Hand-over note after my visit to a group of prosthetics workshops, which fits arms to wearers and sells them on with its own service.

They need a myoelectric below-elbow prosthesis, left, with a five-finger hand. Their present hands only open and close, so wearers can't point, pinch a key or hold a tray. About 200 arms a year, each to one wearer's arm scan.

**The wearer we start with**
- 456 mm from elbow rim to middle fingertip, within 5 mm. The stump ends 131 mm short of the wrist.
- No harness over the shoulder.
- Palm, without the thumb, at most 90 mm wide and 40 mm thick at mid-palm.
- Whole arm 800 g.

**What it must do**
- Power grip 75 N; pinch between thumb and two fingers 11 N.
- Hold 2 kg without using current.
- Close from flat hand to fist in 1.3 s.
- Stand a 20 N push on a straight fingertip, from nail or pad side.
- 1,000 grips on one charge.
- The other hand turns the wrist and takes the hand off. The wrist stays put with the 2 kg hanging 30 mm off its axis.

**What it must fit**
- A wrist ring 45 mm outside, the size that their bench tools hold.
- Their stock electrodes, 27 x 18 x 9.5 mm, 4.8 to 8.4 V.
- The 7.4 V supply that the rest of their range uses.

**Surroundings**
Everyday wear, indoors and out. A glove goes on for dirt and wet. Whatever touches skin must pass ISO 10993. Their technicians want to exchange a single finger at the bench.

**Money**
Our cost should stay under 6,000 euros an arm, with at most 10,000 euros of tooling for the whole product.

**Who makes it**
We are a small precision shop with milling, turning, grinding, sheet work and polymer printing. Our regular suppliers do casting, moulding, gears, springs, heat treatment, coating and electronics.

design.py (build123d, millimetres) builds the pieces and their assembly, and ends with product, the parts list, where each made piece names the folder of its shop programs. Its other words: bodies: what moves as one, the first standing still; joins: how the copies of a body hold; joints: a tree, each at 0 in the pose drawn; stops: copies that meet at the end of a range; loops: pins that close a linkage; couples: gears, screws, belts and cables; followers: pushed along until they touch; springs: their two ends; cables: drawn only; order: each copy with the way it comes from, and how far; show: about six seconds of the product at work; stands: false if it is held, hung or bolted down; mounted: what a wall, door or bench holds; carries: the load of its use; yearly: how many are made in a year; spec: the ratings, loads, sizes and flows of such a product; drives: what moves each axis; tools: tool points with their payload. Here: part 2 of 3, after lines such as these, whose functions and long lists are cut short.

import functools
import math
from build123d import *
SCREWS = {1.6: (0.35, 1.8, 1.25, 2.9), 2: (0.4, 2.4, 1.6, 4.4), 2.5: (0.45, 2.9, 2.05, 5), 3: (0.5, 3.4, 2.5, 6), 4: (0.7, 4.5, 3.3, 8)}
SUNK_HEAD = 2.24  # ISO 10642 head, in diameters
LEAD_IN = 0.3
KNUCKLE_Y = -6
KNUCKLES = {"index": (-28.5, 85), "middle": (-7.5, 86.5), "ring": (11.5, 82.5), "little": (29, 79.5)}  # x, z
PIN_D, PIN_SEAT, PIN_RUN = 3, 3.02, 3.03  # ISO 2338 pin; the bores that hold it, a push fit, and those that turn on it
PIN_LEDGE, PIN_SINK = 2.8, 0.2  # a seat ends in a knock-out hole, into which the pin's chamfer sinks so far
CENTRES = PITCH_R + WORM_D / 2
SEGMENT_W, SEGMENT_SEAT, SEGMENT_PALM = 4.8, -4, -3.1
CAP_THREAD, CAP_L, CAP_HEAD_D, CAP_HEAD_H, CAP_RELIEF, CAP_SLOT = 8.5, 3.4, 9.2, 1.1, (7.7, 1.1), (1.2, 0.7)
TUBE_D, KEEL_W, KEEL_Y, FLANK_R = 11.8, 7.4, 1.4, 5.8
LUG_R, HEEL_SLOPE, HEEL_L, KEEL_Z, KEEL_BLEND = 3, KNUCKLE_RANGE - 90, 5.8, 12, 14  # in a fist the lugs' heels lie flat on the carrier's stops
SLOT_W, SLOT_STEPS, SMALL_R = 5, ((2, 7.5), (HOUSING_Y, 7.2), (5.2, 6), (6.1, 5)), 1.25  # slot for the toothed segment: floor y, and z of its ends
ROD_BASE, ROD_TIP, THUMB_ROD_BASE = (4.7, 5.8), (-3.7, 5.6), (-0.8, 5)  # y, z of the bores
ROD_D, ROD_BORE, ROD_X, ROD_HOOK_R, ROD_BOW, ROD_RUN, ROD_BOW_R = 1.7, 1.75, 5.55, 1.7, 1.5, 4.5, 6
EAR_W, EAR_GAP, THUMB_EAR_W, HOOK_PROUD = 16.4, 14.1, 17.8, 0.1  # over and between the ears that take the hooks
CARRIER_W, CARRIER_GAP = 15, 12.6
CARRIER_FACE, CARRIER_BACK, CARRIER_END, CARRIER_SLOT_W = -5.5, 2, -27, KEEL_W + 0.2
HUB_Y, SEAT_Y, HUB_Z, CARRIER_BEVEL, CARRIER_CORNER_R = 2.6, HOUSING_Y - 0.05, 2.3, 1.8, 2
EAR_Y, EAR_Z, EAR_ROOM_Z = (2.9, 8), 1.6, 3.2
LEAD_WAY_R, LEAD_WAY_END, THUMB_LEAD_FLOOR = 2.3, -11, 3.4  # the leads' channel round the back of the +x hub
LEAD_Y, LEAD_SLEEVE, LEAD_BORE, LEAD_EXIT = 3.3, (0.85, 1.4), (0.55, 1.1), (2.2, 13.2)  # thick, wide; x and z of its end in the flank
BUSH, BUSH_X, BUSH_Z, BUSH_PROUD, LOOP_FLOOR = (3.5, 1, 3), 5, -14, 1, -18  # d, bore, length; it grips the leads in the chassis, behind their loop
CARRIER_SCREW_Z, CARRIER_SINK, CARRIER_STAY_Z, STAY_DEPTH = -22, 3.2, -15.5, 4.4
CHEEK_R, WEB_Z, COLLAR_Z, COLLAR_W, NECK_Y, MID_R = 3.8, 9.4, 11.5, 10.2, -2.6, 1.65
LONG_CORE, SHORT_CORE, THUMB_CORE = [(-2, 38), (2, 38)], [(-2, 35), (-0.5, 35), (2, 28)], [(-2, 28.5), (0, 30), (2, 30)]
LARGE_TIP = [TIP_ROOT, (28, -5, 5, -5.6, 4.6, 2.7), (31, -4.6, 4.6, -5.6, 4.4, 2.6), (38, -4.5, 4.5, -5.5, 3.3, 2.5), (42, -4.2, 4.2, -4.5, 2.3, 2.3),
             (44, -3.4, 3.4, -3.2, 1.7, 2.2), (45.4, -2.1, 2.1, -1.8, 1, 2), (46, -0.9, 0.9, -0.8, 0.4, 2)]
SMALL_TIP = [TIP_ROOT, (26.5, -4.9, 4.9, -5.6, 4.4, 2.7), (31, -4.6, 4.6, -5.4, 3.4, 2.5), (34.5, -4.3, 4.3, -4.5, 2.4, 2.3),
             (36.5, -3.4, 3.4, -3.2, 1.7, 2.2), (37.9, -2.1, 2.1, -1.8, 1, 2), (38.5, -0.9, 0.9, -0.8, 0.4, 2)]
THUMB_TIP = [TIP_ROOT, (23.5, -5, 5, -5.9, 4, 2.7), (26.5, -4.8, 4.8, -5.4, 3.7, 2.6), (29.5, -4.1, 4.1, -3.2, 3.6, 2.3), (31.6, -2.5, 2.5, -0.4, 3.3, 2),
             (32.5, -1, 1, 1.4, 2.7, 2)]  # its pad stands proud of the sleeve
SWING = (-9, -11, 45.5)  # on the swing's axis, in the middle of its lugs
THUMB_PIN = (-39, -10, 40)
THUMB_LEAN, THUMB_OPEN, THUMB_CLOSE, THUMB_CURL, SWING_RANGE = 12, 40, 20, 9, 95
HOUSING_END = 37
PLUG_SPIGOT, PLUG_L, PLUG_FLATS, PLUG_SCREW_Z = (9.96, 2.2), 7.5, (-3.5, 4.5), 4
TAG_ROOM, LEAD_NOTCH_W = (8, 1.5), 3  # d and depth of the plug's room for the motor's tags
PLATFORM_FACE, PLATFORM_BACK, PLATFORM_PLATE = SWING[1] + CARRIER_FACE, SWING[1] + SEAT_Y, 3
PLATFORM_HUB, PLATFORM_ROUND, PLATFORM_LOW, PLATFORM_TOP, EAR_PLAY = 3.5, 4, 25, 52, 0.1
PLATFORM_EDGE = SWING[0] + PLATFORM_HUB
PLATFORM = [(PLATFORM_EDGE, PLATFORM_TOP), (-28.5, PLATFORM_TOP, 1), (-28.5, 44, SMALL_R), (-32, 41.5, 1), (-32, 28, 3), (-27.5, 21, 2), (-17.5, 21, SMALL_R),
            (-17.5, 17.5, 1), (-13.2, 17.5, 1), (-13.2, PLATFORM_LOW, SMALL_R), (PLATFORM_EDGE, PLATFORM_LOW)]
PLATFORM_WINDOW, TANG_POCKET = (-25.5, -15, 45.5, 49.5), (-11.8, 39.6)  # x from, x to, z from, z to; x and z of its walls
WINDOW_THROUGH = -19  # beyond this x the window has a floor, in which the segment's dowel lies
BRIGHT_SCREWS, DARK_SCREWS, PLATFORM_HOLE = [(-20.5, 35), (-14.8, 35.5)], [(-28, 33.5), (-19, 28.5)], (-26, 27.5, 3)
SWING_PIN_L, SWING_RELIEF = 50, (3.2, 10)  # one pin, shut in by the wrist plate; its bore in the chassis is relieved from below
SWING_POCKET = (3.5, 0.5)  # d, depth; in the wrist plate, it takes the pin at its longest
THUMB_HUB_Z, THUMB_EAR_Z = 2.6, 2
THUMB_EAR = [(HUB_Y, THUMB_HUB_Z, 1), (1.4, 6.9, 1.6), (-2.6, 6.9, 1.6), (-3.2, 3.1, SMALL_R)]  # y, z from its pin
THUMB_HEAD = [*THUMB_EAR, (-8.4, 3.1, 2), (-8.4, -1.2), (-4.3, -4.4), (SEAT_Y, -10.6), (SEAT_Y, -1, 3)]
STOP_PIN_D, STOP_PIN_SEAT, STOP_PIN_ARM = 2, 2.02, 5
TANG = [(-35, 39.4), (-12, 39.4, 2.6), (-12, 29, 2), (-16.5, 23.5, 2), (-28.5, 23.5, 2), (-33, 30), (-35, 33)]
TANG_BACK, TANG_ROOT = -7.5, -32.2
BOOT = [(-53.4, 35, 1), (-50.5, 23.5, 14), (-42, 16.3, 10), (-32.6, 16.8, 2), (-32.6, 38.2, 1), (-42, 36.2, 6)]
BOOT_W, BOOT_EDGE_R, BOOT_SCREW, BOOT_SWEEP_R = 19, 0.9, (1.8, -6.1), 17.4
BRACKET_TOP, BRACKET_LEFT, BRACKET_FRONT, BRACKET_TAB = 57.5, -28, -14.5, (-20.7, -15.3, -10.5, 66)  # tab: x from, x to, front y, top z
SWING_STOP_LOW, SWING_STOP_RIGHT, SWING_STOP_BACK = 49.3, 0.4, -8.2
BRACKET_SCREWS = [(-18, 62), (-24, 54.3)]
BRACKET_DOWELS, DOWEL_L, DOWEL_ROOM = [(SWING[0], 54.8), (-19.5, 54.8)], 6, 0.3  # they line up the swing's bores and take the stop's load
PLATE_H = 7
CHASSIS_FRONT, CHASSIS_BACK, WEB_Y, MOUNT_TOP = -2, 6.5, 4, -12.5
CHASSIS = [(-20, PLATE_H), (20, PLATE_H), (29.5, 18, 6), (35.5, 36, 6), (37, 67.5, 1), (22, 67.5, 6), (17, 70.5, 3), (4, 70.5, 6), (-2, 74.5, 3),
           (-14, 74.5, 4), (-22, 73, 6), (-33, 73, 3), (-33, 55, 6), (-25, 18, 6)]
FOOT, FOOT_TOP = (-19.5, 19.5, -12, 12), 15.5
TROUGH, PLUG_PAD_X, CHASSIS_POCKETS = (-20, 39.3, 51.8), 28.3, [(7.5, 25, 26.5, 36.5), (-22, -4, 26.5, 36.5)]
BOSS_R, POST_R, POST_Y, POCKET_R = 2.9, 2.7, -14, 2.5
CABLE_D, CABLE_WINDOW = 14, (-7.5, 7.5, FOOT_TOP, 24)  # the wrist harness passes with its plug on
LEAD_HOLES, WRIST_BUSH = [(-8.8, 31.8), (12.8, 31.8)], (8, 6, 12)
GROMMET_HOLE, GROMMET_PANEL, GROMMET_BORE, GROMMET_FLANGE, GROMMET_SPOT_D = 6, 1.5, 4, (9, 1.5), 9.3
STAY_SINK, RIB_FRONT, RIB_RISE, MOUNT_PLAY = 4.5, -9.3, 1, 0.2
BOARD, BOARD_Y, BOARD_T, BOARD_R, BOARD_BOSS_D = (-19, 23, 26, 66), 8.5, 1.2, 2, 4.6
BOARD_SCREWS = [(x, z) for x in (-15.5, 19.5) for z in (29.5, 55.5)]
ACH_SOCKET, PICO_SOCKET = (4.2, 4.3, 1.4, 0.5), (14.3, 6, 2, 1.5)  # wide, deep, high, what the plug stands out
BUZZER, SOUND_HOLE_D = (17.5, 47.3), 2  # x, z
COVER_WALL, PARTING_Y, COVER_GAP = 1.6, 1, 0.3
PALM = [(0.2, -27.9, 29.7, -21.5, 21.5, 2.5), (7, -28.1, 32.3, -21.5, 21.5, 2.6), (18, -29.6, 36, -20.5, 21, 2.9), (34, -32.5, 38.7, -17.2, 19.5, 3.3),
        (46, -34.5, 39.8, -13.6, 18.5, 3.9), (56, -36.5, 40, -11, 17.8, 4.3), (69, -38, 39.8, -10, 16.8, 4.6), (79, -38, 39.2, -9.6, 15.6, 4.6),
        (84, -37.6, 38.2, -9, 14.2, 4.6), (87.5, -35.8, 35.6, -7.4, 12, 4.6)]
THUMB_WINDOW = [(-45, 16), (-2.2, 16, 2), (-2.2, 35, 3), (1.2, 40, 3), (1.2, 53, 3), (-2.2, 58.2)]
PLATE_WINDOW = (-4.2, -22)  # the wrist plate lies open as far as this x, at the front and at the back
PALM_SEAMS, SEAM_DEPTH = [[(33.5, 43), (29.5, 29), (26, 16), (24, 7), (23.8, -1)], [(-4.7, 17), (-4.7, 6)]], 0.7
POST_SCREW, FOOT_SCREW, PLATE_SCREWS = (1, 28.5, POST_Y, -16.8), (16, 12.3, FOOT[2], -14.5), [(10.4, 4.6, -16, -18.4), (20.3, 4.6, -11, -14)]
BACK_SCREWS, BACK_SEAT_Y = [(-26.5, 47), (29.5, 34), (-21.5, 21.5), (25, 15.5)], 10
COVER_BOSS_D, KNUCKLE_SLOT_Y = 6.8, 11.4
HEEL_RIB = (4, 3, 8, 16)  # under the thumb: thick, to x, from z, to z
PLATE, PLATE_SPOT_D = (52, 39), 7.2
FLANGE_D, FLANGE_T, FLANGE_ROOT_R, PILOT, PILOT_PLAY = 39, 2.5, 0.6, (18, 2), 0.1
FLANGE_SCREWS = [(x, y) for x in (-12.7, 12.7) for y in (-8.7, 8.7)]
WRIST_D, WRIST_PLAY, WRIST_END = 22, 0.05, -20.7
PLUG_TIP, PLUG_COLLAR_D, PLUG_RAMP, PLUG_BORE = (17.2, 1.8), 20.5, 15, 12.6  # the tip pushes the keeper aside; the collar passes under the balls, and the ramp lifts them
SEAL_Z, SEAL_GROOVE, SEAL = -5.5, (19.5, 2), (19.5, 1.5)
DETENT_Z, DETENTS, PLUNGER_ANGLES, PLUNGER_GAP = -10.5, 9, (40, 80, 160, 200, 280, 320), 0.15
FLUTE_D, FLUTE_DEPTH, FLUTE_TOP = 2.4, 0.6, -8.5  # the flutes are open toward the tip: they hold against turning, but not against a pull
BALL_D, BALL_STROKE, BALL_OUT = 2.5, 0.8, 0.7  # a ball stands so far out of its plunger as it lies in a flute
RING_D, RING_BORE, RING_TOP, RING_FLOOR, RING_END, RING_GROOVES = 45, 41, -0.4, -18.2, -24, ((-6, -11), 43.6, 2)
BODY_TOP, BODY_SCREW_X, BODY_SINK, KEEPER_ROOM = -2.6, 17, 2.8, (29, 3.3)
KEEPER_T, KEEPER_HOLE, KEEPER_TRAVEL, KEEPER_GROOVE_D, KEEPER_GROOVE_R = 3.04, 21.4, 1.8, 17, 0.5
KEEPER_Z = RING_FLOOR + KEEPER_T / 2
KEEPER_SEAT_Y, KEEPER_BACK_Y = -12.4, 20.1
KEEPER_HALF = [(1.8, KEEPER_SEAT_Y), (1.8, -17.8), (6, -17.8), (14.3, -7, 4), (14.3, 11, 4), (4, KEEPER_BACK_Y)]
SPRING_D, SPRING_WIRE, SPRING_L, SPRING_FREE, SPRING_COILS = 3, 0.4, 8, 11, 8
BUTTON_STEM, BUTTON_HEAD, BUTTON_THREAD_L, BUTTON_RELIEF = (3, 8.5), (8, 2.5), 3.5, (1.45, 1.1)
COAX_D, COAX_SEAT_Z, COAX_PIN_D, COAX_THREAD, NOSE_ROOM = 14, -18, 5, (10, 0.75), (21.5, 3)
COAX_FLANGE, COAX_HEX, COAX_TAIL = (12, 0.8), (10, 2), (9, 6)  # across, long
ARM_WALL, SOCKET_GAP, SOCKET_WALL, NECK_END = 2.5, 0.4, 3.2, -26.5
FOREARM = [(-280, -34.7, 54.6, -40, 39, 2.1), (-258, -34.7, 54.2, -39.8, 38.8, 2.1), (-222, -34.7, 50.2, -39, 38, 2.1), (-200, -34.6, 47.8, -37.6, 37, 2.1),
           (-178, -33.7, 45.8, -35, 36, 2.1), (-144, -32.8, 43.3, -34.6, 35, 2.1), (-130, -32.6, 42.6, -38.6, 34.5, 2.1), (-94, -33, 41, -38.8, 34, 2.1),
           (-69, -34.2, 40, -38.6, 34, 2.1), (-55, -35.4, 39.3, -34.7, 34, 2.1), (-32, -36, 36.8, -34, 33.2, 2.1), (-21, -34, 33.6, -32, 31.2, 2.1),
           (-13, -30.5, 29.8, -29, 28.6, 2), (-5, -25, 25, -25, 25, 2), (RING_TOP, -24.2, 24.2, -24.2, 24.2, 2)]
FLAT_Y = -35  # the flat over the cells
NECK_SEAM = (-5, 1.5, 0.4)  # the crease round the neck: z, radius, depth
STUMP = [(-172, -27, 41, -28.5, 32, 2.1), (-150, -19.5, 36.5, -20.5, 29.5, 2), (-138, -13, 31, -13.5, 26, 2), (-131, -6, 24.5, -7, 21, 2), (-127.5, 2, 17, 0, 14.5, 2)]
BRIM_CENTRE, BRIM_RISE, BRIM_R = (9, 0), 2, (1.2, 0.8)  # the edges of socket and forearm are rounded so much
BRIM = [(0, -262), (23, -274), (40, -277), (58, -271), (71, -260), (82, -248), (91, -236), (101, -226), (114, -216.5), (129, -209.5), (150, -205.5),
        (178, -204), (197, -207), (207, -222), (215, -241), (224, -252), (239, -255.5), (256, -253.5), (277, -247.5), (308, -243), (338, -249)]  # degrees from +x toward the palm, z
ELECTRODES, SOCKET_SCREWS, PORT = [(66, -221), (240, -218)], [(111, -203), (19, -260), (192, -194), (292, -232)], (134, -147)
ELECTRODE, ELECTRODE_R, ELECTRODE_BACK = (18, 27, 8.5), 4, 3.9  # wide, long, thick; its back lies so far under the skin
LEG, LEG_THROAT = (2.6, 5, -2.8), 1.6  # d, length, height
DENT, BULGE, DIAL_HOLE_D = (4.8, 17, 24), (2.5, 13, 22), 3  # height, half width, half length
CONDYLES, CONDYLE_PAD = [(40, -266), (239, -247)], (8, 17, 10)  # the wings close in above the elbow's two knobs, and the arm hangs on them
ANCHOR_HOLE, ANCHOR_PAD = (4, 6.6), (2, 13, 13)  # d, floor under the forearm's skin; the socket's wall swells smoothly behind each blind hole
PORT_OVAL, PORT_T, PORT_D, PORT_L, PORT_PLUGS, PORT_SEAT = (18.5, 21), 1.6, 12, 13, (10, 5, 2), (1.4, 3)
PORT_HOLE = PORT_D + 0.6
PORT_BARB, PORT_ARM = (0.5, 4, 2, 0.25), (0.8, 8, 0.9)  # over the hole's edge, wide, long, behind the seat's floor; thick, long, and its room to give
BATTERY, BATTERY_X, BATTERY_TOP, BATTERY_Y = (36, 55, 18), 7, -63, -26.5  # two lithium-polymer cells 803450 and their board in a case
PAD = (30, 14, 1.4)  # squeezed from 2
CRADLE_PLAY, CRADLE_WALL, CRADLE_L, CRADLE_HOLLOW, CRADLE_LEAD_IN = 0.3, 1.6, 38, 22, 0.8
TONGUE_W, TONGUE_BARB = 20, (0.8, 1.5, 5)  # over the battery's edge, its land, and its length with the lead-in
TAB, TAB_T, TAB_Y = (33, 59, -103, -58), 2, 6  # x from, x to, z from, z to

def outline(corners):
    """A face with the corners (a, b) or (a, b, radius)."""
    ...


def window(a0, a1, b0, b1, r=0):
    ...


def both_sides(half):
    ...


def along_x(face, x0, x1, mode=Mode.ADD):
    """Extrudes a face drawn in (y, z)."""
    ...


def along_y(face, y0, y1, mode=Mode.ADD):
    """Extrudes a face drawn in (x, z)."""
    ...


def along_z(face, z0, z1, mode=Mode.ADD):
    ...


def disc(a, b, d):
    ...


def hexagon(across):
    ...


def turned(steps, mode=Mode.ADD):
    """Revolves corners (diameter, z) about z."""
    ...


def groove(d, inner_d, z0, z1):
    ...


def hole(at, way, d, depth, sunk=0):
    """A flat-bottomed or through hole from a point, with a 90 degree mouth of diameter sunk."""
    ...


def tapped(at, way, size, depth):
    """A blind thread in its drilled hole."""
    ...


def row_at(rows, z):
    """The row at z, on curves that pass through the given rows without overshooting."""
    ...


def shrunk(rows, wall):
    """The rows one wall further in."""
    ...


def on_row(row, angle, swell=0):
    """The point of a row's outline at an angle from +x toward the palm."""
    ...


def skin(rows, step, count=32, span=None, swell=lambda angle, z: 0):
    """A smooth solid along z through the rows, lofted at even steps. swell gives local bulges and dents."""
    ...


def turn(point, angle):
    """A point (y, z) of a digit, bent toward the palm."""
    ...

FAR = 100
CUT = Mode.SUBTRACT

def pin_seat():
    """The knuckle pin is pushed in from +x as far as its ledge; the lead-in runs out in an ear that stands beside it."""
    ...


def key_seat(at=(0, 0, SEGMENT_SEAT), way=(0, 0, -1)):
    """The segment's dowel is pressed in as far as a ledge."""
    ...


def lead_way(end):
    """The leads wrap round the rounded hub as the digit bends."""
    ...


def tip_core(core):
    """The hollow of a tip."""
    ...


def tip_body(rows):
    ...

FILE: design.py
def make_fingertip(rows=LARGE_TIP, core=LONG_CORE):
    hollow = tip_core(core)
    with BuildPart() as tip:
        add(tip_body(rows))
        add(hollow, mode=CUT)
    return tip.part


def make_little_fingertip():
    return make_fingertip(SMALL_TIP, SHORT_CORE)


def make_thumb_tip():
    return make_fingertip(THUMB_TIP, THUMB_CORE)


# ---------------------------------------------------------------- the thumb's base

def thumb_frame(lean):
    return Plane(THUMB_PIN, x_dir=(0, 1, 0), z_dir=(-math.sin(math.radians(lean)), 0, math.cos(math.radians(lean))))


THUMB_BASE = thumb_frame(THUMB_LEAN + THUMB_OPEN)


def on_thumb(corners):
    """Corners (x, z) of the hand, as (y, z) of the thumb's carrier."""
    local = [THUMB_BASE.to_local_coords(Vector(c[0], THUMB_PIN[1], c[1])) for c in corners]
    return [(p.Y, p.Z, *c[2:]) for p, c in zip(local, corners)]


TANG_X = (PLATFORM_FACE + PLATFORM_PLATE - THUMB_PIN[1], TANG_BACK - THUMB_PIN[1])
THUMB_ROOM = on_thumb([(-FAR, -FAR), (TANG_ROOT, -FAR), (TANG_ROOT, FAR), (-FAR, FAR)])  # what lies beside the platform
STOP_PIN = turn((-LUG_R - STOP_PIN_D / 2, STOP_PIN_ARM), THUMB_OPEN + THUMB_CLOSE - HEEL_SLOPE)  # the lugs' heels meet it when the thumb is shut


def make_thumb_carrier():
    """A carrier's head on a tang that lies behind the platform's face."""
    w = CARRIER_W / 2
    with BuildPart() as carrier:
        along_x(outline(THUMB_HEAD), -w, w)
        along_x(outline(THUMB_ROOM), -w, w, Mode.INTERSECT)
        along_x(outline(on_thumb(TANG)), *TANG_X)
        ear = outline(THUMB_HEAD).intersect(window(THUMB_EAR[-1][0] - SMALL_R, FAR, THUMB_EAR_Z, FAR)).faces()[0]
        along_x(ear, -THUMB_EAR_W / 2, THUMB_EAR_W / 2)
        along_y(window(-EAR_GAP / 2, EAR_GAP / 2, THUMB_HUB_Z, FAR, SMALL_R), -FAR, FAR, CUT)
        along_y(window(-CARRIER_SLOT_W / 2, CARRIER_SLOT_W / 2, SEGMENT_SEAT, FAR, SMALL_R), -FAR, FAR, CUT)
        lead_way(SEGMENT_SEAT)
        along_y(window(CARRIER_SLOT_W / 2, CARRIER_GAP / 2, -FAR, 0), THUMB_LEAD_FLOOR, FAR, CUT)
        key_seat()
        pin_seat()
        hole((-w, *STOP_PIN), (1, 0, 0), STOP_PIN_SEAT, CARRIER_W, STOP_PIN_D + 2 * LEAD_IN)
        hole((-CARRIER_W, *THUMB_ROD_BASE), (1, 0, 0), ROD_BORE, 2 * CARRIER_W)
        for place in on_thumb(BRIGHT_SCREWS + DARK_SCREWS):
            hole((-w, *place), (1, 0, 0), 2, CARRIER_W)
        hole((-w, *on_thumb([PLATFORM_HOLE[:2]])[0]), (1, 0, 0), PLATFORM_HOLE[2], CARRIER_W)
        tapped((w, *BOOT_SCREW), (-1, 0, 0), 2, 3)
    return carrier.part


def make_thumb_boot():
    """The dark heel round the thumb's worm housing; it slides on from the thumb's back."""
    w, inner = BOOT_W / 2, (-CARRIER_W / 2 - 2 * MOUNT_PLAY, CARRIER_W / 2)
    with BuildPart() as boot:
        along_x(outline(on_thumb(BOOT)), -w, w)
        fillet(boot.edges().filter_by(Plane.YZ), BOOT_EDGE_R)
        along_x(disc(0, 0, 2 * BOOT_SWEEP_R), -TUBE_D / 2 - 0.4, TUBE_D / 2 + 0.4, CUT)
        along_x(window(-FAR, BOOT_SWEEP_R - 1.5, 0, FAR), -TUBE_D / 2 - 0.4, TUBE_D / 2 + 0.4, CUT)
        along_x(window(-FAR, SEAT_Y + 0.3, -FAR, FAR), *inner, CUT)
        along_x(window(-FAR, 6, -3, FAR), *inner, CUT)
        hole((w, *BOOT_SCREW), (-1, 0, 0), SCREWS[2][1], 3, 2 * SUNK_HEAD)
    return boot.part


def make_thumb_platform():
    """The pale block that swings the thumb; it is the carrier of the sixth drive."""
    x, y, z = SWING
    with BuildPart() as platform:
        along_y(outline(PLATFORM), PLATFORM_FACE, PLATFORM_BACK)
        plan = [(-FAR, PLATFORM_FACE), (PLATFORM_EDGE, PLATFORM_FACE, PLATFORM_ROUND), (PLATFORM_EDGE, PLATFORM_BACK, PLATFORM_ROUND), (-FAR, PLATFORM_BACK)]
        along_z(outline(plan), 0, FAR, Mode.INTERSECT)
        along_y(window(x + SEGMENT_SEAT, FAR, z - CARRIER_SLOT_W / 2, z + CARRIER_SLOT_W / 2, SMALL_R), -FAR, FAR, CUT)
        along_y(window(*PLATFORM_WINDOW, SMALL_R), -FAR, PLATFORM_FACE + PLATFORM_PLATE, CUT)
        along_y(window(PLATFORM_WINDOW[0], WINDOW_THROUGH, *PLATFORM_WINDOW[2:], SMALL_R), -FAR, FAR, CUT)
        key_seat((x + SEGMENT_SEAT, y, z), (-1, 0, 0))
        along_y(window(-FAR, TANG_POCKET[0], -FAR, TANG_POCKET[1], POCKET_R), PLATFORM_FACE + PLATFORM_PLATE, FAR, CUT)
        hole((x, y, PLATFORM_LOW), (0, 0, 1), PIN_RUN, FAR, PIN_D + 2 * LEAD_IN)
        for a, b in BRIGHT_SCREWS:
            hole((a, PLATFORM_FACE, b), (0, 1, 0), SCREWS[2][1], PLATFORM_PLATE, 2 * SUNK_HEAD)
        for a, b in DARK_SCREWS:
            hole((a, PLATFORM_FACE, b), (0, 1, 0), SCREWS[2][1], PLATFORM_PLATE)
            hole((a, PLATFORM_FACE, b), (0, 1, 0), SCREWS[2][3], PLATFORM_PLATE / 2)
        hole((PLATFORM_HOLE[0], PLATFORM_FACE, PLATFORM_HOLE[1]), (0, 1, 0), PLATFORM_HOLE[2], PLATFORM_PLATE)
    return platform.part


BRACKET_LOW = PLATFORM_TOP + EAR_PLAY
ACROSS = math.radians(SWING_RANGE)
SWING_STOP_X = SWING[0] + (-CARRIER_FACE + (BRACKET_FRONT - SWING[1]) * math.cos(ACROSS)) / math.sin(ACROSS)  # here the platform's face ends its swing
SWING_PIN_TOP, DOWEL_DEPTH = PLATE_H + SWING_PIN_L, DOWEL_L / 2 + DOWEL_ROOM


def dowel_seats(way):
    for x, z in BRACKET_DOWELS:
        hole((x, CHASSIS_FRONT, z), (0, way, 0), STOP_PIN_SEAT, DOWEL_DEPTH, STOP_PIN_D + 2 * LEAD_IN)


def make_swing_bracket():
    """The swing's upper bearing and its stop; the tab stands between the index and middle carriers."""
    x0, x1, front, top = BRACKET_TAB
    with BuildPart() as bracket:
        left, relief = SWING_STOP_X - 2 * SMALL_R - 0.2, BRACKET_LOW + SMALL_R + 0.1
        stop = [(left, BRACKET_LOW), (left, relief, SMALL_R), (SWING_STOP_X, relief, SMALL_R), (SWING_STOP_X, SWING_STOP_LOW), (SWING_STOP_RIGHT, SWING_STOP_LOW, 1),
                (SWING_STOP_RIGHT, BRACKET_TOP, 5)]
        side = [(BRACKET_LEFT, BRACKET_LOW), *stop, (x1, BRACKET_TOP, SMALL_R), (x1, top, 1), (x0, top, 1), (x0, BRACKET_TOP, SMALL_R), (BRACKET_LEFT, BRACKET_TOP)]
        along_y(outline(side), BRACKET_FRONT, CHASSIS_FRONT)
        along_y(window(-FAR, FAR, 0, BRACKET_LOW), SWING_STOP_BACK, FAR, CUT)
        along_y(window(-FAR, FAR, BRACKET_TOP, FAR), -FAR, front, CUT)
        hole((*SWING[:2], BRACKET_LOW), (0, 0, 1), PIN_LEDGE, FAR)
        hole((*SWING[:2], BRACKET_LOW), (0, 0, 1), PIN_SEAT, SWING_PIN_TOP - BRACKET_LOW, PIN_D + 2 * LEAD_IN)
        dowel_seats(-1)
        for x, z in BRACKET_SCREWS:
            tapped((x, CHASSIS_FRONT, z), (0, -1, 0), 2, STAY_DEPTH + 0.8)
    return bracket.part


def make_housing_plug():
    """Holds the far end of the swing housing on the chassis; z = 0 is the housing's end."""
    d, length = PLUG_SPIGOT
    with BuildPart() as plug:
        along_z(disc(0, 0, d), -length, PLUG_L)
        chamfer(plug.edges().filter_by(GeomType.CIRCLE), LEAD_IN)
        along_x(window(-FAR, PLUG_FLATS[0], 0.2, FAR), -d, d, CUT)
        along_x(window(PLUG_FLATS[1], FAR, 0.2, FAR), -d, d, CUT)
        hole((0, PLUG_FLATS[0], PLUG_SCREW_Z), (0, 1, 0), SCREWS[2.5][1], d, 2.5 * SUNK_HEAD)
        hole((0, 0, -length), (0, 0, 1), *TAG_ROOM)
        along_y(window(-LEAD_NOTCH_W / 2, LEAD_NOTCH_W / 2, -FAR, TAG_ROOM[1] - length, SMALL_R), -d, 0, CUT)
    return plug.part


# ---------------------------------------------------------------- the palm

PLUG_SCREW = (SWING[0] + HOUSING_END + PLUG_SCREW_Z, SWING[2])
PLUG_PAD_Y = SWING[1] + CENTRES + PLUG_FLATS[1]
CARRIER_SCREWS = [(x, z + CARRIER_SCREW_Z) for x, z in KNUCKLES.values()]
CARRIER_STAYS = [(x, z + CARRIER_STAY_Z) for x, z in KNUCKLES.values()]
BOSS_TOP = PLATFORM_LOW - EAR_PLAY
COVER_THREAD, PLATE_THREAD, FLANGE_THREAD = 4.8, 4.4, 5.6
BUSH_Y, BUSH_FLOOR = CHASSIS_BACK + BUSH_PROUD - BUSH[2], BUSH_Z - BUSH[0] / 2


def lead_notch(x, floor, wide=BUSH[0]):
    left = x + BUSH_X - BUSH[0] / 2
    return window(left, left + wide, floor, FAR, BUSH[0] / 2)


def make_chassis():
    x, y, _ = SWING
    with BuildPart() as chassis:
        along_y(outline(CHASSIS), CHASSIS_FRONT, CHASSIS_BACK)
        along_y(window(TROUGH[0], FAR, *TROUGH[1:], POCKET_R), -FAR, PLUG_PAD_Y, CUT)  # the swing housing lies here
        along_y(window(TROUGH[0], PLUG_PAD_X, *TROUGH[1:], POCKET_R), -FAR, WEB_Y, CUT)
        for pocket in CHASSIS_POCKETS:
            along_y(window(*pocket, POCKET_R), -FAR, WEB_Y, CUT)
        along_y(window(*FOOT[:2], PLATE_H, FOOT_TOP), CHASSIS_FRONT, FOOT[3])
        along_y(outline([(FOOT[0], PLATE_H), (FOOT[1], PLATE_H), (FOOT[1], FOOT_TOP), (x + BOSS_R, FOOT_TOP, MID_R), (x + BOSS_R, BOSS_TOP), (x - BOSS_R, BOSS_TOP),
                         (x - BOSS_R, FOOT_TOP, MID_R), (FOOT[0], FOOT_TOP)]), FOOT[2], CHASSIS_FRONT)
        along_y(window(x - BOSS_R, x + BOSS_R, PLATE_H, BOSS_TOP), y - BOSS_R, FOOT[2])  # the swing's lower bearing
        along_y(disc(*POST_SCREW[:2], 2 * POST_R), POST_Y, CHASSIS_FRONT)
        for place in BOARD_SCREWS:
            along_y(disc(*place, BOARD_BOSS_D), CHASSIS_BACK, BOARD_Y)
        along_y(window(*CABLE_WINDOW, POCKET_R), CHASSIS_FRONT - 1, FAR, CUT)
        for a, b in KNUCKLES.values():  # a notch for each finger's lead bush, and room for the loop in front of it
            along_y(lead_notch(a, b + BUSH_FLOOR), CHASSIS_FRONT, FAR, CUT)
            along_y(lead_notch(a, b + LOOP_FLOOR), CHASSIS_FRONT, BUSH_Y, CUT)
        hole((0, 0, PLATE_H), (0, 0, 1), CABLE_D, FOOT_TOP + POCKET_R - PLATE_H)
        hole((x, y, PLATE_H), (0, 0, 1), PIN_SEAT, BOSS_TOP - PLATE_H)
        hole((x, y, PLATE_H), (0, 0, 1), *SWING_RELIEF, SWING_RELIEF[0] + 2 * LEAD_IN)
        dowel_seats(1)
        for place in FLANGE_SCREWS:
            tapped((*place, PLATE_H), (0, 0, 1), 3, FLANGE_THREAD)
        for size, places in ((3, CARRIER_SCREWS), (2.5, [PLUG_SCREW]), (2, BOARD_SCREWS + BACK_SCREWS), (SCREWS[2][1], CARRIER_STAYS + BRACKET_SCREWS), (GROMMET_HOLE, LEAD_HOLES)):
            for a, b in places:
                hole((a, BOARD_Y, b), (0, -1, 0), size, BOARD_Y - CHASSIS_FRONT)
        for places, sink in ((CARRIER_STAYS, STAY_SINK), (BRACKET_SCREWS, STAY_SINK - 2)):
            for a, b in places:
                hole((a, CHASSIS_BACK, b), (0, -1, 0), SCREWS[2][3], sink)
        for a, b in LEAD_HOLES:
            hole((a, WEB_Y + GROMMET_PANEL, b), (0, 1, 0), GROMMET_SPOT_D, FAR)
        for a, b, face, _ in (POST_SCREW, FOOT_SCREW):
            tapped((a, face, b), (0, 1, 0), 2, COVER_THREAD)
    return chassis.part


def carrier_room(name, play=MOUNT_PLAY):
    x, z = KNUCKLES[name]
    return x - CARRIER_W / 2 - play, x + CARRIER_W / 2 + play, z + CARRIER_END - play, z + MOUNT_TOP


def finger_mount(names):
    """A nylon seat under each carrier, which gives a little, and a rib between each two carriers."""
    order = list(KNUCKLES)
    for name in names:
        x0, x1, z0, z1 = carrier_room(name)
        along_y(window(max(x0, -33), min(x1, 35.5) - 0.3 * (name == "ring"), z0 + MOUNT_PLAY + 0.8 * (name == "index"), z1), KNUCKLE_Y + CARRIER_BACK, CHASSIS_FRONT)
        along_y(lead_notch(KNUCKLES[name][0], KNUCKLES[name][1] + BUSH_FLOOR, CARRIER_W), -FAR, FAR, CUT)
        if name != "index":
            before = order[order.index(name) - 1]
            low = BRACKET_TAB[3] + MOUNT_PLAY if name == "middle" else max(z0, carrier_room(before)[2]) + MOUNT_PLAY
            top = min(KNUCKLES[name][1], KNUCKLES[before][1], PALM[-1][0] - 2) + RIB_RISE
            rib = [(RIB_FRONT, low), (CHASSIS_FRONT, low), (CHASSIS_FRONT, top - 7), (PARTING_Y - COVER_GAP, top - 4), (PARTING_Y - COVER_GAP, top), (RIB_FRONT, top, 4)]
            along_x(outline(rib), carrier_room(before)[1], x0)
    for name in names:
        x, z = KNUCKLES[name]
        for size, rise in ((3, CARRIER_SCREW_Z), (2, CARRIER_STAY_Z)):
            hole((x, CHASSIS_FRONT, z + rise), (0, -1, 0), SCREWS[size][1], FAR)


def make_finger_mount():
    with BuildPart() as mount:
        finger_mount(["index", "middle", "ring"])
    return mount.part


def make_little_finger_mount():
    with BuildPart() as mount:
        finger_mount(["little"])
    return mount.part


BOARD_PLACE = Plane((0, BOARD_Y, 0), x_dir=(-1, 0, 0), z_dir=(0, 1, 0))  # its parts face the back cover


def make_controller_board():
    with BuildPart() as board:
        along_z(window(-BOARD[1], -BOARD[0], *BOARD[2:], BOARD_R), 0, BOARD_T)
        with Locations(*((-x, z) for x, z in BOARD_SCREWS)):
            Hole(1.1)
    return board.part


def make_socket(size=ACH_SOCKET):
    """A keyed socket with its plug in it; the mouth lies at the origin and looks to +y."""
    wide, deep, high, out = size
    with BuildPart() as socket:
        along_z(window(-wide / 2, wide / 2, -deep, 0), 0, high)
        along_z(window(0.5 - wide / 2, wide / 2 - 0.5, 0, out), 0.3, high - 0.3)
    return socket.part


@functools.cache
def palm_body(wall=0):
    rows = shrunk(PALM, wall)
    return skin(rows, 2.5, 36, (PALM[0][0] - bool(wall), PALM[-1][0] - wall))


def cover_shell(front):
    """One half of the palm's skin, open for the wrist plate."""
    add(palm_body())
    add(palm_body(COVER_WALL), mode=CUT)
    _, edge, step, _ = carrier_room("little", COVER_GAP)  # beside the little finger the back cover reaches round to the front
    if front:
        along_y(window(-FAR, FAR, -FAR, FAR), PARTING_Y, FAR, CUT)
    else:
        along_y(outline([(-FAR, -FAR), (FAR, -FAR), (FAR, step), (edge, step), (edge, FAR), (-FAR, FAR)]), -FAR, PARTING_Y, CUT)
    along_y(window(-FAR, PLATE_WINDOW[not front], -FAR, PLATE_H + COVER_GAP), -FAR, FAR, CUT)


def cover_screw(x, z, face, seat, way):
    """A boss from the skin to the face that it stands on, with the screw's hole and counterbore."""
    boss = Solid.make_cylinder(COVER_BOSS_D / 2, 20, Plane((x, face, z), z_dir=(0, way, 0)))
    add(boss & palm_body(COVER_WALL / 2))
    hole((x, face, z), (0, way, 0), SCREWS[2][1], FAR)
    hole((x, seat, z), (0, way, 0), SCREWS[2][3], FAR)


def plate_outline(play=0):
    return window(-PLATE[0] / 2 - play, PLATE[0] / 2 + play, -PLATE[1] / 2 - play, PLATE[1] / 2 + play, PLATE[1] / 2 + play)


def seam_section(at):
    """A 90 degree vee in the palm's skin."""
    z, x0, x1, y0, y1, n = row_at(PALM, at.Z)
    on_skin = lambda x: Vector(x, (y0 + y1) / 2 - (y1 - y0) / 2 * (1 - abs((2 * x - x0 - x1) / (x1 - x0)) ** n) ** (1 / n), z)
    across = (on_skin(at.X + 0.1) - on_skin(at.X - 0.1)).normalized()
    out = across.cross(Vector(0, 0, 1))
    root = on_skin(at.X) - out * SEAM_DEPTH
    return Wire.make_polygon([root, root + (out + across) * 1.5, root + (out - across) * 1.5])


def make_palm_cover():
    with BuildPart() as cover:
        cover_shell(front=True)
        thick, right, low, high = HEEL_RIB
        rib = Solid.make_box(FAR, FAR, high - low, Plane((right - FAR, CHASSIS_FRONT - COVER_GAP - FAR, low)))
        add((rib & palm_body(COVER_WALL / 2)) - palm_body(thick))
        for screw in (POST_SCREW, FOOT_SCREW):
            cover_screw(*screw, -1)
        along_z(plate_outline(0.2), -1, PLATE_H + 0.2, CUT)
        for screw in PLATE_SCREWS:  # these bosses reach into spot faces of the wrist plate
            cover_screw(*screw, -1)
        along_y(window(FOOT[0] - COVER_GAP, FOOT[1] + COVER_GAP, PLATE_H - 0.2, FOOT_TOP), FOOT[2], FAR, CUT)
        rooms = [carrier_room(name, COVER_GAP) for name in KNUCKLES]
        edge = [*THUMB_WINDOW, (rooms[2][0], THUMB_WINDOW[-1][1]), (rooms[2][0], rooms[2][2], 2),
                (rooms[3][0] - 0.2, rooms[2][2]), (rooms[3][0] - 0.2, rooms[3][2], 2), (FAR, rooms[3][2]), (FAR, FAR), (THUMB_WINDOW[0][0], FAR)]
        along_y(outline(edge), -FAR, FAR, CUT)
        for line in PALM_SEAMS:
            path = Edge.make_spline([Vector(x, 0, z) for x, z in line])
            add(Solid.make_loft([seam_section(path @ (k / 8)) for k in range(9)]), mode=CUT)
    return cover.part


def make_back_cover():
    with BuildPart() as cover:
        cover_shell(front=False)
        for x, z in BACK_SCREWS:
            cover_screw(x, z, CHASSIS_BACK, BACK_SEAT_Y, 1)
        along_z(plate_outline(0.2), -1, PLATE_H + 0.2, CUT)
        for name, (x, z) in KNUCKLES.items():  # the cheeks stand here, and the worm housing swings through
            along_z(window(*carrier_room(name, COVER_GAP)[:2], -FAR, KNUCKLE_Y + 8.4), z - 10, FAR, CUT)
            along_z(window(x - TUBE_D / 2 - 0.5, x + TUBE_D / 2 + 0.5, -FAR, KNUCKLE_SLOT_Y, 3), z - 10, FAR, CUT)
            along_z(window(x - EAR_W / 2 - 0.5, x + EAR_W / 2 + 0.5, -FAR, KNUCKLE_Y + 8.4), z + EAR_Z - COVER_GAP, FAR, CUT)
        hole((BUZZER[0], BOARD_Y, BUZZER[1]), (0, 1, 0), SOUND_HOLE_D, FAR)
    return cover.part


# ---------------------------------------------------------------- the wrist

def make_wrist_plate():
    with BuildPart() as plate:
        along_z(plate_outline(), 0, PLATE_H)
        hole((0, 0, 0), (0, 0, 1), PILOT[0], PILOT[1] + 0.1, PILOT[0] + 2 * LEAD_IN)
        hole((0, 0, 0), (0, 0, 1), CABLE_D, PLATE_H)
        hole((*SWING[:2], PLATE_H), (0, 0, -1), *SWING_POCKET)
        for place in FLANGE_SCREWS:
            hole((*place, 0), (0, 0, 1), SCREWS[3][1], PLATE_H)
        for x, z, face, _ in PLATE_SCREWS:
            along_y(window(x - PLATE_SPOT_D / 2, x + PLATE_SPOT_D / 2, z - PLATE_SPOT_D / 2, FAR, PLATE_SPOT_D / 2), -FAR, face, CUT)
            tapped((x, face, z), (0, 1, 0), 2, PLATE_THREAD)
    return plate.part


PLUG_D = WRIST_D - WRIST_PLAY
KEEPER_GROOVE = (RING_FLOOR - 0.05, RING_FLOOR + KEEPER_ROOM[1] + 0.1)
SEAL_SPAN = (SEAL_Z - SEAL_GROOVE[1] / 2, SEAL_Z + SEAL_GROOVE[1] / 2)
PLUG_NOSE = [(PLUG_TIP[0], WRIST_END), (PLUG_COLLAR_D, WRIST_END + PLUG_TIP[1])]
FLUTE_R = (PLUG_D + FLUTE_D) / 2 - FLUTE_DEPTH
PLUG_PILOT = [(PILOT[0] - PILOT_PLAY, 0), (PILOT[0] - PILOT_PLAY, PILOT[1] - LEAD_IN), (PILOT[0] - PILOT_PLAY - 2 * LEAD_IN, PILOT[1])]
DETENT_ANGLES = [PLUNGER_ANGLES[0] + 360 * k / DETENTS for k in range(DETENTS)]

def ramp_z(d):
    """Where the plug's ramp reaches a diameter."""
    return KEEPER_GROOVE[1] + (d - PLUG_COLLAR_D) / 2 / math.tan(math.radians(PLUG_RAMP))


def radial(angle, r, z):
    """A plane at radius r about the wrist's axis, its z outward."""
    way = Vector(math.cos(math.radians(angle)), math.sin(math.radians(angle)))
    return Plane(way * r + Vector(0, 0, z), x_dir=(0, 0, 1), z_dir=way)


def make_wrist_plug():
    """The hand's half of the quick coupling: it turns in the coupling body and carries the coaxial socket."""
    with BuildPart() as plug:
        low, high = KEEPER_GROOVE
        turned([(PLUG_BORE, WRIST_END), *PLUG_NOSE, (PLUG_COLLAR_D, low), (KEEPER_GROOVE_D, low, KEEPER_GROOVE_R), (KEEPER_GROOVE_D, high, KEEPER_GROOVE_R),
                (PLUG_COLLAR_D, high), (PLUG_D, ramp_z(PLUG_D)), *groove(PLUG_D, SEAL_GROOVE[0], *SEAL_SPAN), (PLUG_D, -FLANGE_T, FLANGE_ROOT_R),
                (FLANGE_D, -FLANGE_T), (FLANGE_D, 0), *PLUG_PILOT, (COAX_D, PILOT[1]), (COAX_D, COAX_SEAT_Z), (PLUG_BORE, COAX_SEAT_Z)])
        for place in FLANGE_SCREWS:
            hole((*place, -FLANGE_T), (0, 0, 1), SCREWS[3][1], FLANGE_T, 3 * SUNK_HEAD)
        for angle in DETENT_ANGLES:
            hole(radial(angle, FLUTE_R, WRIST_END).origin, (0, 0, 1), FLUTE_D, FLUTE_TOP - WRIST_END)
    return plug.part


BODY_D = RING_BORE - 0.05
BODY = [(WRIST_D, RING_FLOOR), (BODY_D - 1, RING_FLOOR), (BODY_D, RING_FLOOR + 0.5), (BODY_D, BODY_TOP), (WRIST_D + 1, BODY_TOP), (WRIST_D, BODY_TOP - 1)]
RING_NOSE = [(RING_D - 1, RING_END), (RING_D, RING_END + 0.5)]
RING_CUP = [(RING_BORE + 1, RING_TOP), (RING_BORE, RING_TOP - 0.5), (RING_BORE, RING_FLOOR), (NOSE_ROOM[0], RING_FLOOR), (NOSE_ROOM[0], RING_FLOOR - NOSE_ROOM[1])]
BUTTON_TOP = BUTTON_STEM[1] + BUTTON_HEAD[1]
BUTTON = [(1.4, -BUTTON_THREAD_L), (2, 0.3 - BUTTON_THREAD_L), *groove(2, BUTTON_RELIEF[0], -BUTTON_RELIEF[1], 0)[:3], (BUTTON_STEM[0] - 0.1, 0),
          (BUTTON_STEM[0] - 0.1, BUTTON_STEM[1]), (BUTTON_HEAD[0], BUTTON_STEM[1]), (BUTTON_HEAD[0], BUTTON_TOP - 0.6), (BUTTON_HEAD[0] - 1.2, BUTTON_TOP)]


def make_coupling_body():
    with BuildPart() as body:
        turned(BODY)
        along_z(window(-KEEPER_ROOM[0] / 2, KEEPER_ROOM[0] / 2, -FAR, FAR), RING_FLOOR, RING_FLOOR + KEEPER_ROOM[1], CUT)
        for s in (1, -1):
            hole((s * BODY_SCREW_X, 0, BODY_TOP), (0, 0, -1), SCREWS[2.5][3], BODY_SINK)
            hole((s * BODY_SCREW_X, 0, BODY_TOP), (0, 0, -1), SCREWS[2.5][1], FAR)
        for angle in PLUNGER_ANGLES:
            at = radial(angle, 0, DETENT_Z)
            hole(at.origin, at.z_dir, 4, FAR)
    return body.part


def make_lamination_ring():
    """A cup that is bonded into the forearm's neck: a 45 mm wrist ring."""
    places, root_d, width = RING_GROOVES
    with BuildPart() as ring:
        turned([(COAX_THREAD[0], RING_END), *RING_NOSE, *(c for z in places[::-1] for c in groove(RING_D, root_d, z - width / 2, z + width / 2)),
                (RING_D, RING_TOP), *RING_CUP, (COAX_THREAD[0], RING_FLOOR - NOSE_ROOM[1])])
        for s in (1, -1):
            hole((s * BODY_SCREW_X, 0, RING_FLOOR), (0, 0, -1), 2.5, FAR)
        hole((0, RING_BORE / 2 - 0.5, KEEPER_Z), (0, 1, 0), BUTTON_STEM[0] + 0.1, FAR)
    return ring.part


def make_keeper():
    """The spring pushes the rim of its hole into the wrist plug's groove."""
    with BuildPart() as keeper:
        along_z(outline(both_sides(KEEPER_HALF)), 0, KEEPER_T)
        along_z(disc(0, KEEPER_TRAVEL, KEEPER_HOLE), 0, KEEPER_T, CUT)
        tapped((0, KEEPER_BACK_Y, KEEPER_T / 2), (0, -1, 0), 2, BUTTON_THREAD_L + 0.7)
    return keeper.part


def make_keeper_spring():
    with BuildPart() as spring:
        turned([(SPRING_D - 2 * SPRING_WIRE, 0), (SPRING_D, 0), (SPRING_D, SPRING_L), (SPRING_D - 2 * SPRING_WIRE, SPRING_L)])
    return spring.part


def make_release_button():
    with BuildPart() as button:
        turned([(0, -BUTTON_THREAD_L), *BUTTON, (0, BUTTON_TOP)])
        along_z(window(-FAR, FAR, -CAP_SLOT[0] / 2, CAP_SLOT[0] / 2), BUTTON_TOP - CAP_SLOT[1], BUTTON_TOP, CUT)
    return button.part


def make_coaxial_socket():
    with BuildPart() as socket:
        turned([(COAX_PIN_D + 0.05, COAX_SEAT_Z), (COAX_D - 0.65, COAX_SEAT_Z), (COAX_D - 0.05, COAX_SEAT_Z + 0.3), (COAX_D - 0.05, PILOT[1]), (0, PILOT[1]), (0, -4), (COAX_PIN_D + 0.05, -4)])
    return socket.part


def make_coaxial_plug():
    """It is screwed in from the wrist's side with a box spanner, after the keyed plugs of the supply and the electrodes are put into its tail."""
    floor = RING_FLOOR - NOSE_ROOM[1]
    shoulder, tail = floor + COAX_FLANGE[1], RING_END - COAX_TAIL[1]
    with BuildPart() as plug:
        turned([(0, -5), (COAX_PIN_D - 2, -5), (COAX_PIN_D, -6), (COAX_PIN_D, shoulder), (COAX_FLANGE[0], shoulder), (COAX_FLANGE[0], floor), (COAX_THREAD[0], floor),
                (COAX_THREAD[0], RING_END), (COAX_TAIL[0], RING_END), (COAX_TAIL[0], tail), (0, tail)])
        along_z(hexagon(COAX_HEX[0]), shoulder, shoulder + COAX_HEX[1])
    return plug.part


def make_ball_plunger():
    """M4 x 9; its nose lies on z = 0."""
    with BuildPart() as body:
        turned([(2.3, 0), (3.4, 0), (4, -0.3), (4, -8.7), (3.4, -9), (0, -9), (0, -5.5), (2.6, -5.5), (2.6, -0.15), (2.3, -0.15)])
        along_z(window(-3, 3, -0.3, 0.3), -9, -8.3, CUT)
    return body.part


def make_plunger_ball():
    with BuildPart() as ball:
        with Locations((0, 0, BALL_OUT - BALL_D / 2)):
            Sphere(BALL_D / 2)
    return ball.part


def make_wrist_seal():
    """It wipes the coupling body's bore and damps the plug's turn; the arm is not watertight."""
    with BuildPart() as seal:
        Torus((SEAL[0] + SEAL[1]) / 2, SEAL[1] / 2)
    return seal.part


# ---------------------------------------------------------------- the forearm

def site(angle, z, depth=0):
    """A plane on the forearm's skin, or so far under it: z outward, y toward the wrist."""
    at = lambda a, b: on_row(row_at(FOREARM, b), a)
    across, up = at(angle - 1, z) - at(angle + 1, z), at(angle, z + 1) - at(angle, z - 1)
    out = across.cross(up).normalized()
    return Plane(at(angle, z) - out * depth, x_dir=across, z_dir=out)


def swelling(size, sign, places=ELECTRODES):
    """A soft, flat-topped bulge or dent at each place."""
    height, wide, long = size
    apart = lambda a, b: math.radians((a - b + 180) % 360 - 180) * 38
    return lambda angle, z: sign * height * sum(math.exp(-((apart(angle, a) / wide) ** 2 + ((z - b) / long) ** 2) ** 2) for a, b in places)


def trim_brim(shell, edge_r, rise=0):
    """Cuts off all that lies beyond the trim line at the elbow, and rounds the edge."""
    def ring(r):
        points = [Vector(BRIM_CENTRE[0] + r * math.cos(math.radians(a)), BRIM_CENTRE[1] - r * math.sin(math.radians(a)), z + rise) for a, z in BRIM]
        return Edge.make_spline(points, periodic=True, parameters=[a for a, _ in BRIM] + [360])
    add(Solid.extrude(Face.make_surface_from_curves(ring(15), ring(70)), (0, 0, -FAR)), mode=CUT)
    rim = max((face for face in shell.faces() if face.bounding_box().max.Z < STUMP[0][0]), key=lambda face: face.area)
    fillet(rim.edges(), edge_r)


def at_site(plane, face, z0, z1, mode=Mode.ADD):
    add(plane * Solid.extrude(Plane.XY.offset(z0) * face, (0, 0, z1 - z0)), mode=mode)


def oval(wide, long):
    return Face(Wire([Edge.make_ellipse(wide / 2, long / 2)]))


SCREW_PROUD = 0.2


def cradle_section(more):
    wide, _, thick = BATTERY
    return window(BATTERY_X - wide / 2 - more, BATTERY_X + wide / 2 + more, BATTERY_Y - more, BATTERY_Y + thick + more, 2 + more)


def make_outer_forearm():
    half, back = BATTERY[0] / 2 + CRADLE_PLAY + CRADLE_WALL, BATTERY_Y + BATTERY[2] + CRADLE_PLAY
    mouth, floor, end = BATTERY_TOP - CRADLE_L, BATTERY_TOP + PAD[2], BATTERY_TOP - BATTERY[1]
    cradle = Solid.extrude(Plane.XY.offset(mouth) * window(BATTERY_X - half, BATTERY_X + half, -FAR, back + CRADLE_WALL, 3), (0, 0, floor + CRADLE_WALL - mouth))
    port_boss = site(*PORT, PORT_SEAT[1]) * Solid.extrude(oval(PORT_OVAL[0] + 2 * ARM_WALL, PORT_OVAL[1] + 2 * ARM_WALL), (0, 0, PORT_L))
    room = skin(shrunk(FOREARM, ARM_WALL), 6, 28, (FOREARM[0][0] - 1, NECK_END))
    with BuildPart() as arm:
        add(skin(FOREARM, 4, 36, swell=swelling(BULGE, 1)))
        for place in SOCKET_SCREWS:
            at = site(*place, -SCREW_PROUD)
            hole(at.origin, -at.z_dir, SCREWS[3][1], 8, 3 * SUNK_HEAD)
        along_y(window(-FAR, FAR, -165, -40), -FAR, FLAT_Y, CUT)
        add(room - Solid.make_box(2 * FAR, FAR, 125, Plane((-FAR, FLAT_Y + ARM_WALL - FAR, -165))) - cradle - port_boss, mode=CUT)
        trim_brim(arm, BRIM_R[1], BRIM_RISE)
        seam_z, seam_r, seam_depth = NECK_SEAM
        with Locations((0, 0, seam_z)):
            Torus(row_at(FOREARM, seam_z)[2] + seam_r - seam_depth, seam_r, mode=CUT)
        hole((0, 0, 0), (0, 0, -1), RING_D + 0.3, -RING_END)
        hole((0, 0, 0), (0, 0, -1), RING_BORE - 2, -NECK_END + 1)
        hole((0, 0, KEEPER_Z), (0, 1, 0), BUTTON_STEM[0] + 0.6, FAR)
        hole((0, KEEPER_BACK_Y + BUTTON_STEM[1] - KEEPER_TRAVEL - 0.4, KEEPER_Z), (0, 1, 0), BUTTON_HEAD[0] + 0.8, FAR)
        # the battery slides straight into its cradle from the elbow, and a tongue snaps behind it
        along_z(cradle_section(CRADLE_PLAY), mouth, floor, CUT)
        along_z(window(BATTERY_X - CRADLE_HOLLOW / 2, BATTERY_X + CRADLE_HOLLOW / 2, FLAT_Y + ARM_WALL, BATTERY_Y), mouth, floor, CUT)
        funnel = [Plane.XY.offset(mouth + rise) * cradle_section(CRADLE_PLAY + more) for rise, more in ((0, CRADLE_LEAD_IN), (2 * CRADLE_LEAD_IN, 0))]
        loft(funnel, mode=CUT)
        over, land, long = TONGUE_BARB
        tongue = [(back, mouth + 2), (back, end), (back - CRADLE_PLAY - over, end), (back - CRADLE_PLAY - over, end - land), (back + 0.4, end - long),
                  (back + CRADLE_WALL, end - long), (back + CRADLE_WALL, mouth + 2)]
        along_x(outline(tongue), BATTERY_X - TONGUE_W / 2, BATTERY_X + TONGUE_W / 2)
        # seat of the charging port
        at_site(site(*PORT), oval(PORT_OVAL[0] + 0.4, PORT_OVAL[1] + 0.4), -PORT_SEAT[0], 3, CUT)
        at_site(site(*PORT), disc(0, 0, PORT_HOLE), -PORT_L, 0, CUT)
        # pocket of the tab
        along_y(window(TAB[0] - 1.5, 38.5, TAB[2] - 2, TAB[3] + 2), TAB_Y - 2, TAB_Y + TAB_T + 2)
        along_y(window(TAB[0], FAR, TAB[2] - 0.2, TAB[3] + 0.2), TAB_Y - 0.1, TAB_Y + TAB_T + 0.1, CUT)
        for place in ELECTRODES:  # a screwdriver reaches the gain dials here
            at = site(*place, ARM_WALL + 1)
            hole(at.origin, at.z_dir, DIAL_HOLE_D, 10)
    return arm.part


def make_inner_socket():
    rows = [r for r in shrunk(FOREARM, ARM_WALL + SOCKET_GAP) if r[0] < -190] + STUMP
    inside = [(min(r[0], r[0] - SOCKET_WALL * (r[0] + 150) / 22), *r[1:]) for r in shrunk(rows, SOCKET_WALL)]
    wide, long, thick = ELECTRODE
    dents = swelling(DENT, -1)
    inward = [dents, swelling(CONDYLE_PAD, -1, CONDYLES), swelling(ANCHOR_PAD, -1, SOCKET_SCREWS)]
    with BuildPart() as socket:
        add(skin(rows, 3.5, 36, swell=dents))
        add(skin(inside, 3.5, 36, (rows[0][0] - 1, inside[-1][0]), lambda angle, z: sum(swell(angle, z) for swell in inward)), mode=CUT)
        trim_brim(socket, BRIM_R[0])
        for place in ELECTRODES:  # a window for each electrode, and a lug with a narrow throat for each of its soft legs
            at = site(*place, ELECTRODE_BACK)
            for s in (1, -1):
                at_site(at, window(-3.5, 3.5, s * long / 2, s * (long / 2 + LEG[1] + 1.5), 1), -5.6, -0.2)
                at_site(at, window(-LEG_THROAT / 2, LEG_THROAT / 2, 0, s * (long / 2 + LEG[1] + 0.3)), LEG[2], 2, CUT)
                hole(at.from_local_coords((0, 0, LEG[2])), at.y_dir * s, LEG[0] + 0.1, long / 2 + LEG[1] + 0.3)
            at_site(at, window(-wide / 2 - 0.3, wide / 2 + 0.3, -long / 2 - 0.3, long / 2 + 0.3, ELECTRODE_R + 0.3), -thick - 4, 2, CUT)
        for place in SOCKET_SCREWS:
            at = site(*place, ARM_WALL)
            hole(at.origin, -at.z_dir, ANCHOR_HOLE[0], ANCHOR_HOLE[1] - ARM_WALL)  # M3 anchor
    return socket.part


def make_electrode():
    """27 x 18 x 9.5, with its three skin contacts; the gain dial lies in its back, z = 0."""
    wide, long, thick = ELECTRODE
    with BuildPart() as electrode:
        along_z(window(-wide / 2, wide / 2, -long / 2, long / 2, ELECTRODE_R), -thick, 0)
        fillet(electrode.edges().filter_by(Plane.XY), 1)
        turned([(5, 0), (6, 0), (6, -0.6), (5, -0.6)], CUT)
        along_z(window(-2, 2, -0.3, 0.3), -0.6, 0, CUT)
    return electrode.part


def make_electrode_leg():
    with BuildPart() as leg:
        along_y(disc(0, LEG[2], LEG[0]), ELECTRODE[1] / 2, ELECTRODE[1] / 2 + LEG[1])
    return leg.part


def make_electrode_contact():
    with BuildPart() as contact:
        along_z(window(-5.5, 5.5, -2, 2, 2), -1, 0)
        fillet(contact.edges().group_by(Axis.Z)[0], 0.7)
    return contact.part


def make_charging_port():
    """Magnetic charging contacts and the main switch in one oval, which snaps in from outside; z = 0 is the back of its bezel."""
    (over, barb_w, barb_l, behind), (arm, arm_l, gap), r = PORT_BARB, PORT_ARM, PORT_D / 2
    catch = PORT_SEAT[0] - PORT_SEAT[1] - behind
    with BuildPart() as port:
        turned([(0, catch), (PORT_HOLE + 2 * over, catch), (PORT_D, catch - barb_l), (0, catch - barb_l)])  # the two barbs are round, like the hole
        along_z(window(-barb_w / 2, barb_w / 2, -FAR, FAR), -PORT_L, 0, Mode.INTERSECT)
        wide, deep, high = PORT_PLUGS
        along_z(disc(0, 0, PORT_D), high - PORT_L, 0)
        chamfer(port.edges().group_by(Axis.Z)[0], 2 * LEAD_IN)
        along_z(oval(*PORT_OVAL), 0, PORT_T)
        chamfer(port.edges().group_by(Axis.Z)[-1], 0.6)
        along_z(window(-wide / 2, wide / 2, -deep / 2, deep / 2, 0.5), -PORT_L, 0)  # the keyed plugs of the battery and of the wrist's lead
        for s in (1, -1):
            along_x(outline([(s * (r - arm - gap), 0), (s * FAR, 0), (s * FAR, -0.5), (s * (r - arm), -0.5), (s * (r - arm), catch - arm_l), (s * (r - arm - gap), catch - arm_l)]), -r, r, CUT)
        along_z(window(-6, -2.6, -4.5, 4.5, 1.7), PORT_T - 1, PORT_T, CUT)
        along_z(disc(3, 0, 7), PORT_T, PORT_T + 0.5)
    return port.part


def make_battery():
    """It hangs from z = 0, its face on y = 0; its lead leaves the lower end."""
    wide, long, thick = BATTERY
    with BuildPart() as battery:
        along_z(window(-wide / 2, wide / 2, 0, thick, 2), -long, 0)
        chamfer(battery.edges().group_by(Axis.Z)[-1], 1)
    return battery.part


def make_cell_pad():
    with BuildPart() as pad:
        along_z(window(-PAD[0] / 2, PAD[0] / 2, -PAD[1] / 2, PAD[1] / 2, 3), 0, PAD[2])
    return pad.part


def make_strap_tab():
    with BuildPart() as tab:
        along_z(window(*TAB, 0.5), 0, TAB_T)
    return tab.part


# ---------------------------------------------------------------- standard parts

def hex_socket(across, top, depth):
    along_z(hexagon(across), top - depth, top, CUT)


def shank(d, length):
    return [(d, 0.12 * d - length), (0.76 * d, -length), (0, -length)]


def make_cap_screw(d, length):
    """ISO 4762."""
    head, key = {2: (3.8, 1.5), 2.5: (4.5, 2), 3: (5.5, 2.5)}[d]
    with BuildPart() as screw:
        turned([(0, d), (head - 0.15 * d, d), (head, 0.9 * d), (head, 0), (d, 0), *shank(d, length)])
        hex_socket(key, d, 0.55 * d)
    return screw.part


def make_sunk_screw(d, length):
    """ISO 10642."""
    with BuildPart() as screw:
        turned([(0, 0), (SUNK_HEAD * d, 0), (d, (d - SUNK_HEAD * d) / 2), *shank(d, length)])
        hex_socket({2: 1.3, 2.5: 1.5, 3: 2}[d], 0, 0.44 * d)
    return screw.part


def make_sleeve_screw():
    """Slotted, M1.6 x 5."""
    with BuildPart() as screw:
        turned([(0, 0.9), (2.5, 0.9, 0.3), (2.5, 0), (1.6, 0), *shank(1.6, 5)])
        along_z(window(-2, 2, -0.2, 0.2), 0.45, 0.9, CUT)
    return screw.part


def make_pin(length, d=PIN_D):
    """ISO 2338."""
    with BuildPart() as pin:
        along_z(disc(0, 0, d), 0, length)
        chamfer(pin.edges().filter_by(GeomType.CIRCLE), d / 10)
    return pin.part


def make_anchor():
    """Knurled brass insert M3 x 3."""
    with BuildPart() as anchor:
        turned([(3, 0), (4, 0), (4, -3), (3, -3)])
    return anchor.part


def make_grommet():
    """Its panel lies under z = 0."""
    d, thick = GROMMET_FLANGE
    with BuildPart() as grommet:
        with Locations((0, 0, thick / 2), (0, 0, -GROMMET_PANEL - thick / 2)):
            Cylinder(d / 2, thick)
        fillet(grommet.edges(), 0.4 * thick)
        along_z(disc(0, 0, GROMMET_HOLE), -GROMMET_PANEL, 0)
        Hole(GROMMET_BORE / 2)
        fillet(grommet.edges().filter_by(GeomType.CIRCLE).filter_by(lambda edge: abs(edge.radius - GROMMET_BORE / 2) < 0.01), 0.2 * thick)
    return grommet.part


def make_lead_bush(size=BUSH):
    d, bore, length = size
    with BuildPart() as bush:
        turned([(bore, 0), (d, 0), (d, length), (bore, length)])
    return bush.part


LEAD_X = (KEEL_W + LEAD_SLEEVE[0]) / 2
